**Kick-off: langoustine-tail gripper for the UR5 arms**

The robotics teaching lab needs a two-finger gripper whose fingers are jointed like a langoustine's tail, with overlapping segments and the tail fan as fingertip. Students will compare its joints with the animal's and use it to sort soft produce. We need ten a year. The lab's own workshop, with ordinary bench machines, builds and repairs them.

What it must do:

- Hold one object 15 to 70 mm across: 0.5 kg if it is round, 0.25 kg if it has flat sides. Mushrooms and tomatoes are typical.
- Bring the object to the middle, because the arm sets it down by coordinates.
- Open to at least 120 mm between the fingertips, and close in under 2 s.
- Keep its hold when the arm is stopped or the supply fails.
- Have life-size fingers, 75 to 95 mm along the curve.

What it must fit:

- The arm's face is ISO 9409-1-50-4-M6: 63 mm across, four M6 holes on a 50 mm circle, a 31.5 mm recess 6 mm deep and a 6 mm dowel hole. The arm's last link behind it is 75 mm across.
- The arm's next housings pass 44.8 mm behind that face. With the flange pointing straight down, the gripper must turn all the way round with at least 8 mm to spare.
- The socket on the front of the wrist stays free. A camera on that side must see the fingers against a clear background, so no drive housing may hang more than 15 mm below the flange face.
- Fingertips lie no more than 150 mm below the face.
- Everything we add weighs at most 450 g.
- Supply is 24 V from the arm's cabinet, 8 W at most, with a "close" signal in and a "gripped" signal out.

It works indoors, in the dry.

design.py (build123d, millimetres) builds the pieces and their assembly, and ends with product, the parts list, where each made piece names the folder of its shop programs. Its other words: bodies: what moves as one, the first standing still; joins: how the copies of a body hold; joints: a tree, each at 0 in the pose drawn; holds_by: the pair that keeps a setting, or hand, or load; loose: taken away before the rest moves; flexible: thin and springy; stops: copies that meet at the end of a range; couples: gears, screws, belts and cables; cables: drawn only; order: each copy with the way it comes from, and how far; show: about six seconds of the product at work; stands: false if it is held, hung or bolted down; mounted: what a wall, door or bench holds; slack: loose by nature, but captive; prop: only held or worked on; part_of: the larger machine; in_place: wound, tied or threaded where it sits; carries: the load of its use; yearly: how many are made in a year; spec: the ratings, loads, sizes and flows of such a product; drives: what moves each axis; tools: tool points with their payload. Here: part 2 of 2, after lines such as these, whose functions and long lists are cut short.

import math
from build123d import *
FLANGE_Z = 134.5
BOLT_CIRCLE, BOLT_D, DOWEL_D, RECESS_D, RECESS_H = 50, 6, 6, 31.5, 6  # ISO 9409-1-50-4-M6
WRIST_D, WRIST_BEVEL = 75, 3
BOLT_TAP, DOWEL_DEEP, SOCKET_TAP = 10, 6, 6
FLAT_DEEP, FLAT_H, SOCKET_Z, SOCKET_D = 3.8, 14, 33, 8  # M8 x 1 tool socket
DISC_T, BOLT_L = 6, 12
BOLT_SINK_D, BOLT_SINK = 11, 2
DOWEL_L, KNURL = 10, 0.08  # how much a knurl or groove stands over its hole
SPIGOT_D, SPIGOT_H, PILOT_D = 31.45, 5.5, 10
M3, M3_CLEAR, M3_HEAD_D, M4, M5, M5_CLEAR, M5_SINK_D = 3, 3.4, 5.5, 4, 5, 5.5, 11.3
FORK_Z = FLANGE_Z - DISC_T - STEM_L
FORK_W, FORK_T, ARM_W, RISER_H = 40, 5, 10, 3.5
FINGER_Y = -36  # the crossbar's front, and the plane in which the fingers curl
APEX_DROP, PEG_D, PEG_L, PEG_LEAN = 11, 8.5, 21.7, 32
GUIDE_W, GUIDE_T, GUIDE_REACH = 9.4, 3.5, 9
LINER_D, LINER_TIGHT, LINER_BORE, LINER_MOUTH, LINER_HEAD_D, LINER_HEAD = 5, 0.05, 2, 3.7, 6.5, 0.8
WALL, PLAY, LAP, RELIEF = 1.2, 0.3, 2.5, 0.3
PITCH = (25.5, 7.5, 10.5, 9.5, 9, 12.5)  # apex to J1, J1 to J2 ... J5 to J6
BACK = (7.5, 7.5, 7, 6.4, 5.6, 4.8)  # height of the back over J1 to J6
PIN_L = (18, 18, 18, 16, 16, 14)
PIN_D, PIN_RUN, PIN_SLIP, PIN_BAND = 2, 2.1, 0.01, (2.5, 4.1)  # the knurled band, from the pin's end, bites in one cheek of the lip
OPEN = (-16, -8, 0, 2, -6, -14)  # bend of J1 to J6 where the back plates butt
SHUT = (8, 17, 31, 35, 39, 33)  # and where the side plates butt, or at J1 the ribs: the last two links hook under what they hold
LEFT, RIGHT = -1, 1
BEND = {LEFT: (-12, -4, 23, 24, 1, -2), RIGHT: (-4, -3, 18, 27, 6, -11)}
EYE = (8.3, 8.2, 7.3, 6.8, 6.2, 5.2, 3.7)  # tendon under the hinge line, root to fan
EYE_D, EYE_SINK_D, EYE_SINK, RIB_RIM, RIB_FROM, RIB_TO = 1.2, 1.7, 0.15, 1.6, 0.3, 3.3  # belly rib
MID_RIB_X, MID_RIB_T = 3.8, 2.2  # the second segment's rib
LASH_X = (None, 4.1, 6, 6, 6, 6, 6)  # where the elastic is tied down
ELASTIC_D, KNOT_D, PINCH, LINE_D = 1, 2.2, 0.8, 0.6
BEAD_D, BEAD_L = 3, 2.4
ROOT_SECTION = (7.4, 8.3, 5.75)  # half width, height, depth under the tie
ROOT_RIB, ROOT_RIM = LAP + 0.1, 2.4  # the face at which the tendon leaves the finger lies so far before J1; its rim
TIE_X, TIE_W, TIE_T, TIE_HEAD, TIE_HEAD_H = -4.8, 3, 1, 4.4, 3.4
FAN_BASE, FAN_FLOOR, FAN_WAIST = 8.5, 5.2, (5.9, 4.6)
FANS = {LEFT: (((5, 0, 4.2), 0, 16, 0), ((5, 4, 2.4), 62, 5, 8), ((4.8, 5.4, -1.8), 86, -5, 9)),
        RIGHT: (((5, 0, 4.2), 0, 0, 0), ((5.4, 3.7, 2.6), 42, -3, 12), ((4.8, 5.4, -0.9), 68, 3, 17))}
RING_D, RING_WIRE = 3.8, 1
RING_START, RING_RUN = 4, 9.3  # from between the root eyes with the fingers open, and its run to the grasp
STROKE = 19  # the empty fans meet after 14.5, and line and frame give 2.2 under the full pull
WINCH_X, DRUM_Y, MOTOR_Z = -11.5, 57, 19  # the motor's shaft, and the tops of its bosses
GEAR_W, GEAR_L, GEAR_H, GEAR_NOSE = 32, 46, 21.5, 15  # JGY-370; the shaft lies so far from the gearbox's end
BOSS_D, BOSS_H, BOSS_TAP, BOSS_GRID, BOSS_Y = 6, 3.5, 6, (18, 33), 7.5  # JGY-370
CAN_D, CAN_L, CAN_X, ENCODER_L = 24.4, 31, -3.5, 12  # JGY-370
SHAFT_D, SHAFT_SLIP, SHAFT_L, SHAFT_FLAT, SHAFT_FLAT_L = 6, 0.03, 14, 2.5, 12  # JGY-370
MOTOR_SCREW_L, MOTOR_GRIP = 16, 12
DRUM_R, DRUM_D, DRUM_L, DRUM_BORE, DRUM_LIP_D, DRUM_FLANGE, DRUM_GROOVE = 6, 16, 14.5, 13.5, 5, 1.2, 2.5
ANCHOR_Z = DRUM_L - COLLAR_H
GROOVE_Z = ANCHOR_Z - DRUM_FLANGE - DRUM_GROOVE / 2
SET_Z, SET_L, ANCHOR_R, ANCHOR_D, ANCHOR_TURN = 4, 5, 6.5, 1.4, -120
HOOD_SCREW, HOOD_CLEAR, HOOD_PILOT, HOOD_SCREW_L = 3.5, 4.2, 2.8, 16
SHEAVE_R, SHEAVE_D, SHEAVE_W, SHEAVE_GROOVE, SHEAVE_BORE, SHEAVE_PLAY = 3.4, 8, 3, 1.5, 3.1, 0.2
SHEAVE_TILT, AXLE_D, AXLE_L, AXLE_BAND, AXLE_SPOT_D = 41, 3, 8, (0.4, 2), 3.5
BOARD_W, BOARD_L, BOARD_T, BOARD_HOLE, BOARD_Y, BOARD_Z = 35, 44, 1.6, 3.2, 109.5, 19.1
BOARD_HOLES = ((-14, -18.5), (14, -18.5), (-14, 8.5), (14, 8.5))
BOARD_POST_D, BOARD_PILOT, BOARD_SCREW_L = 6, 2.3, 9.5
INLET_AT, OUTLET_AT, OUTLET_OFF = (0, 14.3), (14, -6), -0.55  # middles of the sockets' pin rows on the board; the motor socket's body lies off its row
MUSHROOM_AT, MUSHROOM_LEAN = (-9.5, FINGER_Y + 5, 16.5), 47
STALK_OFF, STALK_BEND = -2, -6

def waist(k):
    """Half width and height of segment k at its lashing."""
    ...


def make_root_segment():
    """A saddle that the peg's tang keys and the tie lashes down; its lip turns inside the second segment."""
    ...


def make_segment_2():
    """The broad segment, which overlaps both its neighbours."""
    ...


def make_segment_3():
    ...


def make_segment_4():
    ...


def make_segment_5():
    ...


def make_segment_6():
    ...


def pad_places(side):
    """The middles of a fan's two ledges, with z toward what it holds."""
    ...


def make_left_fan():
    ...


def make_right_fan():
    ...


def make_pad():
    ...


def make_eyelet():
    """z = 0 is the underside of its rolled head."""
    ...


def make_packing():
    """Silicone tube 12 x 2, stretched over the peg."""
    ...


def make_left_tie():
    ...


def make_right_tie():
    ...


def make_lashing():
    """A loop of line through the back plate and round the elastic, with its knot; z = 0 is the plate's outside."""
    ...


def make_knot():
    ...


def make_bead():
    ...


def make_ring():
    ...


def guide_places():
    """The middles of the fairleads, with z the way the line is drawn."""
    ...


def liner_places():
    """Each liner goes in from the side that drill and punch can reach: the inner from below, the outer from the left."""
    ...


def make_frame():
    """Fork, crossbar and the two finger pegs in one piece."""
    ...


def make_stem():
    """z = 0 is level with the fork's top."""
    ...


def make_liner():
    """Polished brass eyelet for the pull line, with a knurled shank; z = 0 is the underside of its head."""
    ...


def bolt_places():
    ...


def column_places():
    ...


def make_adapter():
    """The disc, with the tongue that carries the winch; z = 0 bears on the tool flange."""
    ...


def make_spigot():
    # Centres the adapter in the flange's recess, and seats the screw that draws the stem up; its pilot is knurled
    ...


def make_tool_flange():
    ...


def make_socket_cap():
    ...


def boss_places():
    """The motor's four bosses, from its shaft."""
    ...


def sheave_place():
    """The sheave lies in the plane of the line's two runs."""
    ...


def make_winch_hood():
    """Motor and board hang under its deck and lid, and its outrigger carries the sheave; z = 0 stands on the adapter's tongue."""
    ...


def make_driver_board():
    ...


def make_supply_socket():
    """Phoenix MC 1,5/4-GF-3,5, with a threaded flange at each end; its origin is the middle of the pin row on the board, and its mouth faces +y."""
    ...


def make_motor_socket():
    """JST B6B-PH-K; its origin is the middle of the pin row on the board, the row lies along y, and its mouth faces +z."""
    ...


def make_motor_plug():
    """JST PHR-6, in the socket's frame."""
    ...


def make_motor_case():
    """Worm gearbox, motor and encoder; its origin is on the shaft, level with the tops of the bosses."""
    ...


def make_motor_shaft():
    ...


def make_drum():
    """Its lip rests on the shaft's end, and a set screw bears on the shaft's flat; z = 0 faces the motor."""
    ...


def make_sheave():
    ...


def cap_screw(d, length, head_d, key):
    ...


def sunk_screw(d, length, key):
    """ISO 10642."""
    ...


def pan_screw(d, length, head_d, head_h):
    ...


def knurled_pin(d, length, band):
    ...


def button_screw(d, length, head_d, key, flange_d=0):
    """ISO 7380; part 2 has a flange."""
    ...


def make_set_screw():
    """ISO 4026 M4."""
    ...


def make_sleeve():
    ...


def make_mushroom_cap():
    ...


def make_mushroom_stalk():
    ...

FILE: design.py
# ======== Places

APEX = Vector(0, FINGER_Y, FORK_Z - APEX_DROP)


def link(side, k):
    """The frame of link k of a finger: 0 is the root, 1 to 5 are segments 2 to 6, and 6 is the fan."""
    place = Pos(APEX) * Rot(0, 0, 90 - 90 * side) * Rot(0, 90 - PEG_LEAN, 0) * Pos(PITCH[0], 0, 0)
    for j in range(k):
        place = place * Pos(PITCH[j] if j else 0, 0, 0) * Rot(0, BEND[side][j], 0)
    return place


def spot(place, x=0, y=0, z=0):
    return list((place * Pos(x, y, z)).position)


def way(place, x=0, y=0, z=0):
    return list((place * Pos(x, y, z)).position - place.position)


def pin_place(side, j):
    return link(side, j + 1) * Rot(90, 0, 0) * Pos(0, 0, -PIN_L[j] / 2)


def rise(side):
    """The slope at which the elastic's end leaves the last lashing."""
    return math.tan(math.radians(FANS[side][0][2] + 8))


def knot_places(side):
    """The elastic's two stopper knots: against the tie, and behind the fan's lashing."""
    return (link(side, 0) * Pos(TIE_X - (TIE_W + KNOT_D) / 2, 0, ROOT_SECTION[1] - PINCH + KNOT_D / 2),
            link(side, 6) * Pos(LASH_X[6] + 1.9, 0, FAN_WAIST[1] + KNOT_D / 2 + 1.9 * rise(side)))


SIDES = (LEFT, RIGHT)
FLANGE, FORK, FLIP = Pos(0, 0, FLANGE_Z), Pos(0, 0, FORK_Z), Rot(180, 0, 0)
BOLTS = [FLANGE * Pos(0, 0, BOLT_SINK - DISC_T) * place for place in bolt_places()]
LINERS = [FORK * place for place in liner_places()]
MOTOR = FLANGE * Pos(WINCH_X, DRUM_Y, MOTOR_Z)
DRUM = MOTOR * Pos(0, 0, SHAFT_L - DRUM_BORE)
SHEAVE = FLANGE * sheave_place()
BOARD = FLANGE * Pos(WINCH_X, BOARD_Y, BOARD_Z)
OUTLET = BOARD * Pos(*OUTLET_AT) * FLIP
BETWEEN = Vector(0, *spot(link(RIGHT, 0), -ROOT_RIB, 0, -EYE[0])[1:])  # midway between the root eyes
PULL = (Vector(spot(LINERS[0], z=-LINER_HEAD)) - BETWEEN).normalized()
RING = Plane(BETWEEN + PULL * (RING_START + RING_RUN), x_dir=PULL, z_dir=PULL.cross(Vector(1, 0, 0))).location
MUSHROOM = Pos(*MUSHROOM_AT) * Rot(0, MUSHROOM_LEAN, 0)
STALK_PLACE = MUSHROOM * Pos(STALK_OFF, 0, 0) * Rot(0, STALK_BEND, 0)

if __name__ == "__main__":
    root, second, third, fourth, fifth, sixth = make_root_segment(), make_segment_2(), make_segment_3(), make_segment_4(), make_segment_5(), make_segment_6()
    packing, lashing, knot, bead, liner, eyelet, pad = make_packing(), make_lashing(), make_knot(), make_bead(), make_liner(), make_eyelet(), make_pad()
    pins = {length: knurled_pin(PIN_D, length, PIN_BAND) for length in PIN_L}
    sleeve, rear_screw, front_screw = make_sleeve(), cap_screw(BOLT_D, BOLT_L, 10, 5), button_screw(BOLT_D, BOLT_L, 10.5, 4)
    motor_screw, hood_screw, board_screw = cap_screw(M3, MOTOR_SCREW_L, M3_HEAD_D, 2.5), pan_screw(HOOD_SCREW, HOOD_SCREW_L, 6.6, 2.9), pan_screw(2.9, BOARD_SCREW_L, 5.5, 2.4)
    assembly = Compound(children=[
        FLANGE * make_tool_flange(),  # Tool flange-1
        FLANGE * Pos(0, FLAT_DEEP - WRIST_D / 2, SOCKET_Z) * Rot(90, 0, 0) * make_socket_cap(),  # Socket cap-1
        FLANGE * make_adapter(),  # Adapter-1
        FLANGE * make_spigot(),  # Spigot-1
        FLANGE * Pos(0, -BOLT_CIRCLE / 2, DOWEL_L - DISC_T) * FLIP * knurled_pin(DOWEL_D, DOWEL_L, (0.6, DOWEL_L / 2)),  # Dowel-1
        *[place * sleeve for place in BOLTS],  # Sleeve
        *[place * FLIP * rear_screw for place in BOLTS[:2]],  # Rear screw
        *[place * FLIP * front_screw for place in BOLTS[2:]],  # Front screw
        FORK * make_stem(),  # Stem-1
        FLANGE * Pos(0, 0, SPIGOT_H - 0.05) * sunk_screw(M5, 16, 3),  # Stem screw-1
        FORK * make_frame(),  # Frame-1
        FORK * Pos(0, 0, -FORK_T) * FLIP * button_screw(M5, 10, 8.5, 3, 11.8),  # Frame screw-1
        *[place * liner for place in LINERS],  # Liner
        *[link(side, 0) * Pos(PEG_L - PITCH[0], 0, 0) * Rot(0, -90, 0) * packing for side in SIDES],  # Packing
        *[link(side, 0) * root for side in SIDES],  # Root segment
        *[link(side, 0) * Pos(-ROOT_RIB, 0, -EYE[0]) * Rot(0, -90, 0) * eyelet for side in SIDES],  # Eyelet
        link(LEFT, 0) * Pos(TIE_X, 0, 0) * make_left_tie(),  # Left tie-1
        link(RIGHT, 0) * Pos(TIE_X, 0, 0) * make_right_tie(),  # Right tie-1
        *[link(side, 1) * second for side in SIDES],  # Segment 2
        *[link(side, 2) * third for side in SIDES],  # Segment 3
        *[link(side, 3) * fourth for side in SIDES],  # Segment 4
        *[link(side, 4) * fifth for side in SIDES],  # Segment 5
        *[link(side, 5) * sixth for side in SIDES],  # Segment 6
        link(LEFT, 6) * make_left_fan(),  # Left fan-1
        link(RIGHT, 6) * make_right_fan(),  # Right fan-1
        *[link(side, 6) * place * pad for side in SIDES for place in pad_places(side)],  # Pad
        *[pin_place(side, j) * pins[PIN_L[j]] for side in SIDES for j in (0, 1, 2)],  # Long pin
        *[pin_place(side, j) * pins[PIN_L[j]] for side in SIDES for j in (3, 4)],  # Middle pin
        *[pin_place(side, 5) * pins[PIN_L[5]] for side in SIDES],  # Short pin
        *[link(side, k) * Pos(LASH_X[k], 0, waist(k)[1]) * lashing for side in SIDES for k in range(1, 7)],  # Lashing
        *[place * knot for side in SIDES for place in knot_places(side)],  # Knot
        *[link(side, 6) * Pos(FAN_FLOOR, 0, -EYE[6]) * Rot(0, 90, 0) * bead for side in SIDES],  # Bead
        RING * make_ring(),  # Ring-1
        FLANGE * make_winch_hood(),  # Winch hood-1
        *[FLANGE * Pos(0, 0, -DISC_T) * place * FLIP * hood_screw for place in column_places()],  # Hood screw
        MOTOR * make_motor_case(),  # Motor case-1
        MOTOR * make_motor_shaft(),  # Motor shaft-1
        *[MOTOR * Pos(0, 0, MOTOR_GRIP) * place * motor_screw for place in boss_places()],  # Motor screw
        DRUM * make_drum(),  # Drum-1
        DRUM * Pos(SHAFT_FLAT + SET_L, 0, SET_Z) * Rot(0, 90, 0) * make_set_screw(),  # Drum screw-1
        SHEAVE * make_sheave(),  # Sheave-1
        SHEAVE * Pos(0, 0, -AXLE_L / 2) * knurled_pin(AXLE_D, AXLE_L, AXLE_BAND),  # Sheave pin-1
        BOARD * make_driver_board(),  # Driver board-1
        *[BOARD * Pos(x, y) * FLIP * board_screw for x, y in BOARD_HOLES],  # Board screw
        BOARD * Pos(*INLET_AT, BOARD_T) * make_supply_socket(),  # Supply socket-1
        OUTLET * make_motor_socket(),  # Motor socket-1
        OUTLET * make_motor_plug(),  # Motor plug-1
        MUSHROOM * make_mushroom_cap(),  # Mushroom cap-1
        STALK_PLACE * make_mushroom_stalk(),  # Mushroom stalk-1
    ])


NAME = {LEFT: "left", RIGHT: "right"}
WINCH_RUN = math.degrees(RING_RUN / DRUM_R)  # from open to the grasp
SHELL, BLACK, LINE_GREEN = "#f4b683 plastic", "#262324 plastic", "#b4c456 plastic"


def copy(side, k):
    """The name of link k's shell piece."""
    return f"{NAME[side].title()} fan-1" if k == 6 else f"{f'Segment {k + 1}' if k else 'Root segment'}-{SIDES.index(side) + 1}"


def pin(side, j):
    n = SIDES.index(side)
    return f"Long pin-{3 * n + j + 1}" if j < 3 else f"Middle pin-{2 * n + j - 2}" if j < 5 else f"Short pin-{n + 1}"


def lash(side, k):
    return f"Lashing-{6 * SIDES.index(side) + k}"


def body(side, k):
    return "base" if k == 0 else f"{NAME[side]} fan" if k == 6 else f"{NAME[side]} segment {k + 1}"


def hinge(side, j):
    return f"{NAME[side]} J{j + 1}"


def on(side, k, x, z, along=(1, 0, 0)):
    """A cable's point on link k."""
    return [body(side, k), spot(link(side, k), x, 0, z), way(link(side, k), *along)]


def through_liner(n, before, after, off):
    """Three points of the line round the bell of liner n, on its way from one place to another."""
    middle, axis = Vector(spot(LINERS[n], z=(GUIDE_T - LINER_HEAD) / 2)), -Vector(way(guide_places()[n], z=1))
    come, go = (middle - before).normalized(), (after - middle).normalized()
    middle += (go - come).normalized() * LINE_D / 2 + come.cross(go).normalized() * off
    return [["base", list(middle - (come + axis) * 2), list(come)], ["base", list(middle), list(axis)], ["base", list(middle + (go + axis) * 2), list(go)]]


def tendon(side):
    """One strand of the doubled pull line, from its knot on the drum over the sheave and through both liners to the ring; then one tendon, through the eye of every belly rib to the knot behind the bead."""
    off = side * (LINE_D / 2 + 0.03)
    groove, sheave = DRUM * Pos(0, 0, GROOVE_Z + off), SHEAVE * Pos(0, 0, off)
    laid = (("drum", groove, DRUM_R, ANCHOR_TURN + 25), ("drum", groove, DRUM_R, ANCHOR_TURN + 70), ("base", groove, DRUM_R, 50), ("base", groove, DRUM_R, 90),
            ("base", sheave, SHEAVE_R, 90), ("sheave", sheave, SHEAVE_R, 130), ("base", sheave, SHEAVE_R, 215))
    wound = [[name, spot(wheel * Rot(0, 0, turn), radius), way(wheel * Rot(0, 0, turn), y=1)] for name, wheel, radius, turn in laid]
    led = [*through_liner(1, Vector(wound[-1][1]), LINERS[0].position, off), *through_liner(0, LINERS[1].position, BETWEEN, off)]
    leg = spot(RING * Rot(0, 0, 180 + 35 * side), RING_D / 2, 0, RING_WIRE / 2 + LINE_D / 2)
    eyes = [on(side, 0, -1.5, -EYE[0]), on(side, 1, MID_RIB_X, -EYE[1]), *(on(side, k, (RIB_FROM + RIB_TO) / 2, -EYE[k]) for k in range(2, 7))]
    return [["drum", spot(DRUM * Rot(0, 0, ANCHOR_TURN), ANCHOR_R, off, ANCHOR_Z + 0.5), DOWN], *wound, *led,
            ["ring", spot(RING, RING_D / 2, -off, RING_WIRE / 2 + LINE_D / 2), list(-PULL)], ["ring", leg, list((Vector(eyes[0][1]) - Vector(leg)).normalized())], *eyes, on(side, 6, FAN_FLOOR + BEAD_L, -EYE[6])]


def elastic(side):
    """From its knot at the tie along the back, through every lashing, to its knot on the fan."""
    lift, knots = RELIEF + ELASTIC_D / 2, knot_places(side)
    points = [on(side, 0, -13, ROOT_SECTION[1] + 0.6), ["base", spot(knots[0]), way(knots[0], 1, 0, -0.3)], on(side, 0, TIE_X - TIE_W / 2, ROOT_SECTION[1] - PINCH / 2), on(side, 0, TIE_X + TIE_W / 2, ROOT_SECTION[1] - PINCH / 2)]
    for k in range(1, 7):
        points.append(on(side, k, LASH_X[k], waist(k)[1] + lift))
        points.append(on(side, k, PITCH[k] + LAP - 0.5, BACK[k] + lift, (1, 0, -0.1)) if k < 6 else [body(side, k), spot(knots[1]), way(knots[1], 1, 0, rise(side))])
    return [*points, [body(side, 6), spot(knots[1], 2, 0, 2 * rise(side)), way(knots[1], 1, 0, rise(side))]]


def pads(side):
    return [f"Pad-{2 * SIDES.index(side) + n}" for n in (1, 2)]


def finger_steps(side):
    n, root, tip = SIDES.index(side) + 1, link(side, 0), link(side, 6)
    steps = [{"put": [copy(side, 0)]}, {"put": [f"Eyelet-{n}"], "from": way(root, x=-1), "travel": 15}, {"put": [f"Packing-{n}"], "from": way(root, z=-1), "travel": 15}]
    for j in range(6):
        steps += [{"put": [copy(side, j + 1)], "from": way(link(side, j or 1), x=1), "travel": 15}, {"put": [pin(side, j)], "from": way(pin_place(side, j), z=1), "travel": 20}]
    return steps + [{"put": [f"Bead-{n}"], "from": way(tip, z=-1), "travel": 6}, {"put": pads(side), "from": way(tip, z=-1), "travel": 6},
                    {"put": [f"Knot-{2 * n - 1}", f"Knot-{2 * n}"], "in_place": "tied"}, {"put": [lash(side, k) for k in range(1, 7)], "in_place": "tied"}]


def numbered(name, count):
    return [f"{name}-{n + 1}" for n in range(count)]


def printed(folder, finish):
    return {"folder": folder, "material": "PETG", "finish": finish}


def tapped(d, pitch, start, end):
    return {"male": False, "d": d, "pitch": pitch, "from": list(start), "to": list(end)}


UP, DOWN, FRONT, REAR = [0, 0, 1], [0, 0, -1], [0, -1, 0], [0, 1, 0]
MOTOR_NAME = "JGY-370 self-locking worm gear motor with encoder, 24 V 0.5 A, 150:1, 40 rpm, rated 0.55 N m"
FALL = (LINERS[1].position - SHEAVE.position).normalized()  # the line's free run
product = {
    "name": "Two-finger langoustine-tail tendon gripper",
    "yearly": 10,
    # The arm's safety set-up keeps either wrist 3 within 55 degrees of the winch pointing away from wrist 1, or wrist 2 within 3 degrees of square.
    "part_of": "UR5 robot arm",
    "stands": False,
    "mounted": ["Tool flange-1"],
    "pieces": {
        "Spigot": {"folder": "spigot", "material": "aluminium 6061-T6", "finish": "aluminium"},
        "Adapter": printed("adapter", BLACK),
        "Stem": {"folder": "stem", "material": "aluminium 6061-T6", "finish": "black anodised"},
        "Frame": printed("frame", BLACK),
        "Liner": {"folder": "liner", "material": "brass C360", "finish": "brass"},
        "Packing": {"folder": "packing", "material": "silicone", "finish": "#7fb0cf rubber"},
        "Root segment": printed("root_segment", SHELL),
        **{f"Segment {n}": printed(f"segment_{n}", SHELL) for n in range(2, 7)},
        "Left fan": printed("left_fan", SHELL),
        "Right fan": printed("right_fan", SHELL),
        "Pad": {"folder": "pad", "material": "rubber NR", "finish": "#f4b683 rubber"},
        "Winch hood": printed("winch_hood", BLACK),
        "Drum": {"folder": "drum", "material": "aluminium 6061-T6", "finish": "aluminium"},
        "Sheave": {"folder": "sheave", "material": "phosphor bronze", "finish": "bronze"},
        "Driver board": {"folder": "driver_board", "material": "FR4", "finish": "green"},
        "Tool flange": {"bought": "UR5 wrist 3 link with tool flange ISO 9409-1-50-4-M6, part of the arm", "material": "aluminium 6061-T6", "finish": "aluminium", "grams": 188,
                        "threads": [*(tapped(BOLT_D, 1, spot(place), spot(place, z=BOLT_TAP)) for place in bolt_places()),
                                    tapped(SOCKET_D, 1, (0, FLAT_DEEP - WRIST_D / 2, SOCKET_Z), (0, FLAT_DEEP - WRIST_D / 2 + SOCKET_TAP, SOCKET_Z))]},
        "Rear screw": {"bought": "ISO4762 M6x12", "finish": "blackened steel"},  # all four to 6 N m: 160 MPa on a sleeve's end
        "Front screw": {"bought": "ISO7380 M6x12", "finish": "blackened steel"},
        "Sleeve": {"bought": "headed compression limiter M6, 9 x 6.4 x 4", "material": "mild steel S235", "finish": "zinc steel", "grams": 1.2},
        "Stem screw": {"bought": "ISO10642 M5x16", "finish": "blackened steel"},  # 2.5 N m, dry
        "Frame screw": {"bought": "flanged button head screw M5 x 10, ISO 7380-2", "material": "bolt steel 23MnB4", "finish": "blackened steel", "grams": 2.7,
                        "threads": [{"male": True, "d": M5, "pitch": 0.8, "from": [0, 0, 0], "to": [0, 0, -10]}]},  # 2.5 N m, dry
        "Dowel": {"bought": "half-length grooved pin 6 x 10, ISO 8745", "material": "free-cutting steel 11SMnPb30", "finish": "steel", "grams": 2.2},
        **{f"{name} pin": {"bought": f"knurled pin {PIN_D} x {length}", "material": "stainless steel 304", "finish": "stainless steel", "grams": length / 40}
           for name, length in (("Long", PIN_L[0]), ("Middle", PIN_L[3]), ("Short", PIN_L[5]))},
        "Sheave pin": {"bought": f"knurled pin {AXLE_D} x {AXLE_L}", "material": "stainless steel 304", "finish": "stainless steel", "grams": 0.45},  # greased
        "Eyelet": {"bought": "brass eyelet 2 x 2.5, DIN 7340 B", "material": "brass C260", "finish": "brass", "grams": 0.05},
        "Motor screw": {"bought": "ISO4762 M3x16"},
        "Hood screw": {"bought": "TAPPING 3.5x16", "finish": "blackened steel"},
        "Board screw": {"bought": "TAPPING 2.9x9.5"},
        "Drum screw": {"bought": "ISO4026 M4x5"},
        "Socket cap": {"bought": "blanking cap M8 x 1", "material": "PA6", "finish": "#d8d6d0 plastic", "grams": 1,
                       "threads": [{"male": True, "d": SOCKET_D, "pitch": 1, "from": [0, 0, 0], "to": [0, 0, -5]}]},
        "Left tie": {"bought": "cable tie 3 x 100, head behind", "material": "PA6", "finish": "black plastic", "grams": 0.25, "flexible": True},
        "Right tie": {"bought": "cable tie 3 x 100, head in front", "material": "PA6", "finish": "black plastic", "grams": 0.25, "flexible": True},
        "Lashing": {"bought": "braided fishing line 0.5", "material": "HDPE", "finish": "#dfe08c plastic", "grams": 0.01, "flexible": True},  # UHMWPE
        "Knot": {"bought": "silicone cord 1, knotted", "material": "silicone", "finish": "#6f7f96 rubber", "grams": 0.01},
        "Bead": {"bought": "fishing bead 3", "material": "PA6", "finish": "white plastic", "grams": 0.02},
        "Ring": {"bought": "solid fishing ring 4.8 x 1, 400 N", "material": "stainless steel 304", "finish": "stainless steel", "grams": 0.07},
        "Motor case": {"bought": MOTOR_NAME, "material": "zinc", "finish": "zinc steel", "grams": 162,
                       "threads": [tapped(M3, 0.5, spot(place), spot(place, z=-BOSS_TAP)) for place in boss_places()]},
        "Motor shaft": {"bought": MOTOR_NAME, "material": "steel C45", "finish": "steel", "grams": 8},
        "Supply socket": {"bought": "terminal header MC 1,5/4-GF-3,5, 8 A", "material": "PA6", "finish": "green plastic", "grams": 2},
        "Motor socket": {"bought": "JST B6B-PH-K header, 2 A", "material": "PA6", "finish": "white plastic", "grams": 0.4},
        "Motor plug": {"bought": "JST PHR-6 plug, 2 A", "material": "PA6", "finish": "white plastic", "grams": 0.3},
        "Mushroom cap": {"bought": "chestnut mushroom", "finish": "#a8643a paint", "grams": 30, "prop": True},
        "Mushroom stalk": {"bought": "chestnut mushroom", "finish": "#f3dfbd paint", "grams": 2, "prop": True},
    },
    "bodies": {
        "base": ["Tool flange-1"],
        "drum": ["Motor shaft-1", "Drum-1", "Drum screw-1"],
        "sheave": ["Sheave-1"],
        "ring": ["Ring-1"],
        **{body(side, k): [copy(side, k), lash(side, k), *([pin(side, k - 1)] if k > 1 else []), *([f"Bead-{SIDES.index(side) + 1}", f"Knot-{2 * SIDES.index(side) + 2}", *pads(side)] if k == 6 else [])]
           for side in SIDES for k in range(1, 7)},
        "mushroom": ["Mushroom cap-1", "Mushroom stalk-1"],
    },
    "joins": [
        ["Spigot-1", "Adapter-1", "press"], ["Dowel-1", "Adapter-1", "press"], ["Sheave pin-1", "Winch hood-1", "press"],
        ["Supply socket-1", "Driver board-1", "solder"], ["Motor socket-1", "Driver board-1", "solder"],
        ["Motor plug-1", "Motor socket-1", "press"],  # held by its contacts and friction latch
        *[[f"{name}-{n}", "Frame-1", "press"] for name in ("Liner", "Packing") for n in (1, 2)],  # the packing is stretched on
        *[[f"Eyelet-{n}", f"Root segment-{n}", "glue"] for n in (1, 2)],  # epoxy
        *[[name, copy(side, 6), "glue"] for side in SIDES for name in pads(side)],
        *[[f"{NAME[side].title()} tie-1", name, "tie"] for side in SIDES for name in (copy(side, 0), f"Packing-{SIDES.index(side) + 1}")],
        *[[pin(side, j), copy(side, j + 1 if j else 0), "press"] for side in SIDES for j in range(6)],
        *[[lash(side, k), copy(side, k), "tie"] for side in SIDES for k in range(1, 7)],
    ],
    "joints": [
        {"name": "winch", "type": "hinge", "on": "base", "moves": "drum", "at": spot(DRUM), "axis": DOWN, "range": [-WINCH_RUN, math.degrees((STROKE - RING_RUN) / DRUM_R)],
         "holds_by": ["Motor case-1", "Motor shaft-1"]},
        {"name": "sheave", "type": "hinge", "on": "base", "moves": "sheave", "at": spot(SHEAVE), "axis": way(SHEAVE, z=-1)},
        {"name": "equaliser", "type": "slide", "on": "base", "moves": "ring", "at": spot(RING), "axis": list(PULL), "range": [-RING_RUN, STROKE - RING_RUN], "slack": True},
        *[{"name": hinge(side, j), "type": "hinge", "on": body(side, j), "moves": body(side, j + 1), "at": spot(link(side, j + 1)), "axis": [0, side, 0],
           "range": [OPEN[j] - BEND[side][j], SHUT[j] - BEND[side][j]]} for side in SIDES for j in range(6)],
        {"name": "mushroom", "type": "slide", "on": "base", "moves": "mushroom", "at": spot(MUSHROOM), "axis": REAR, "range": [0, 60], "loose": True},
    ],
    "stops": [{"joint": hinge(side, j), "at": end[j] - BEND[side][j], "between": [copy(side, j), copy(side, j + 1)]} for side in SIDES for j in range(6) for end in (OPEN, SHUT)],
    # The fingers are underactuated: a link that touches stays
    "couples": [
        {"follows": "sheave", "drive": "winch", "ratio": DRUM_R / SHEAVE_R, "cable": True},
        {"follows": "equaliser", "drive": "winch", "ratio": RING_RUN / WINCH_RUN, "cable": True},
        *[{"follows": hinge(side, j), "drive": "winch", "ratio": (BEND[side][j] - OPEN[j]) / WINCH_RUN, "cable": True} for side in SIDES for j in range(6)],
    ],
    "drives": [{"joint": "winch", "by": ["Motor case-1", "Motor shaft-1"], "rated": 0.55, "peak": 0.6, "speed": 240}],
    "tools": [{"on": copy(side, 6), "at": spot(link(side, 6), 14), "payload_kg": 0.25} for side in SIDES],  # 500 g between the two

    # Rails: 24 V 0.33 A comes from the arm's cabinet, through the contacts of the arm's stop button, to the screw-locked supply socket (J1) and a 0.5 A fuse.
    #   5 V 20 mA comes from the MCP1792 on the driver board.
    # Motor: 25 mA idle, 0.21 A at the set grip and 0.5 A at stall, from the DRV8870, on its six-core lead to the motor socket (J2).
    #   The bridge itself chops at 0.3 A, which is 0.6 N m behind the self-locking worm and 100 N of line, whatever the ATtiny804 asks
    # Sensors: the motor's Hall encoder, on the same lead, and the bridge's 1.65 ohm shunt, by which winding stops at the set grip. Closing the empty fingers to it gives the encoder its datum.
    # Signals: "close" in and "gripped" out, both 24 V, on the supply socket; "gripped" is low unless the controller drives it.
    # Stop: the button cuts the 24 V. The worm holds the grip without current, so the load stays in the fingers and the motor stays cold; there is no brake or fan.
    # Line: 19 mm of travel over the 6 mm drum is 181 degrees. 50 N at the ring is 62 N before the liners and 68 N before the sheave: 0.41 N m.
    # Elastics: silicone cord of 60 Shore A. With the finger open, the spans over J1 to J6 are stretched to 1.65, 1.75, 1.3, 1.2, 1.5 and 1.5 times their length
    #   and each lashing is drawn tight on it, so that J3 and J4 curl first and the root stays.
    # Grip: 26 N in each tendon presses each fan on with 3.5 N. Rubber on a flat side holds 300 g; under a round thing of 15 to 70 mm the fans hook in and hold 500 g.
    # The doubled pull line and both tendons are hitched fast to the ring, so that the fingers centre what they hold; each side is listed as one strand from drum to fan
    "cables": [
        *[{"d": LINE_D, "finish": LINE_GREEN, "through": tendon(side)} for side in SIDES],
        *[{"d": ELASTIC_D, "finish": "#6f7f96 rubber", "through": elastic(side)} for side in SIDES],
        {"d": 1.2, "finish": "#a8402a plastic", "through": [
            ["base", spot(MOTOR, CAN_X + CAN_D / 2 - 1, GEAR_L - GEAR_NOSE + CAN_L + ENCODER_L / 2, -BOSS_H - GEAR_H / 2), [1, 0, 0]],
            ["base", spot(OUTLET, OUTLET_OFF, -10, 19), FRONT], ["base", spot(OUTLET, OUTLET_OFF, 0, 8), UP]]},
    ],
    "order": [
        {"put": ["Tool flange-1"]},
        {"put": ["Socket cap-1"], "from": FRONT, "travel": 12},
        {"group": "board", "steps": [{"put": ["Driver board-1"]}, {"put": ["Supply socket-1"], "from": UP, "travel": 10}, {"put": ["Motor socket-1"], "from": DOWN, "travel": 10}]},
        {"group": "winch", "steps": [
            {"put": ["Winch hood-1"]},
            {"put": ["Sheave-1"], "from": way(SHEAVE, y=1), "travel": 15},
            {"put": ["Sheave pin-1"], "from": way(SHEAVE, z=1), "travel": 15},
            {"put": ["@board"], "from": DOWN, "travel": 45},
            {"put": numbered("Board screw", 4), "from": DOWN, "travel": 45},
            {"put": ["Motor plug-1"], "from": DOWN, "travel": 35},
            {"put": ["Motor case-1", "Motor shaft-1"], "from": DOWN, "travel": 45},
            {"put": numbered("Motor screw", 4), "from": UP, "travel": 25},
            {"put": ["Drum-1"], "from": UP, "travel": 20},
            {"put": ["Drum screw-1"], "from": [1, 0, 0], "travel": 25}]},
        {"group": "adapter", "steps": [
            {"put": ["Adapter-1"]},
            {"put": ["Spigot-1"], "from": UP, "travel": 10},
            {"put": ["Dowel-1"], "from": UP, "travel": 12},
            {"put": ["Stem-1"], "from": DOWN, "travel": 10},
            {"put": ["Stem screw-1"], "from": UP, "travel": 20},
            {"put": ["@winch"], "from": UP, "travel": 10},
            {"put": numbered("Hood screw", 4), "from": DOWN, "travel": 20}]},
        {"put": ["@adapter"], "from": DOWN, "travel": 50},
        {"put": numbered("Sleeve", 4), "from": DOWN, "travel": 10},
        {"put": numbered("Rear screw", 2) + numbered("Front screw", 2), "from": DOWN, "travel": 15},
        *[{"group": f"{NAME[side]} finger", "steps": finger_steps(side)} for side in SIDES],
        {"group": "hand", "steps": [
            {"put": ["Frame-1"]},
            *({"put": [f"Liner-{n}"], "from": way(place, z=-1), "travel": 40} for n, place in enumerate(LINERS, 1)),
            *(step for side in SIDES for step in ({"put": [f"@{NAME[side]} finger"], "from": way(link(side, 0), x=1), "travel": 15}, {"put": [f"{NAME[side].title()} tie-1"], "in_place": "tied"}))]},
        {"put": ["@hand"], "from": DOWN, "travel": 10},
        {"put": ["Frame screw-1"], "from": DOWN, "travel": 15},
        {"put": ["Ring-1"], "in_place": "threaded"},
        {"put": ["Mushroom cap-1", "Mushroom stalk-1"], "from": REAR, "travel": 60},
    ],
    "show": [
        {"move": {"winch": -WINCH_RUN}, "seconds": 1.5},
        {"move": {"winch": -WINCH_RUN / 2}, "seconds": 1},
        {"move": {"winch": 0}, "seconds": 1},
        {"move": {"winch": -WINCH_RUN}, "seconds": 1.2},
        {"move": {"winch": 0}, "seconds": 1.5},
    ],
    "carries": [{"on": ["Left fan-1", "Right fan-1"], "newtons": 5}],
    "spec": {"grams": 540, "volts": 24, "watts": 8, "mates": [["Adapter-1", "PCD 50"]],
             "work": [{"drive": "winch", "by": "motor", "out": "equaliser", "travel": STROKE, "newtons": 50, "rated": 550}],
             "loads": [{"on": "Liner-2", "newtons": 100, "way": list(-FALL)},  # the pull line at the bridge's limit, and both its runs on the sheave
                       {"on": "Sheave-1", "newtons": 177, "way": list((FALL + Vector(1, 0, 0)).normalized())},
                       {"on": "Right fan-1", "newtons": 6.7}]},  # 680 g hung on one finger
}
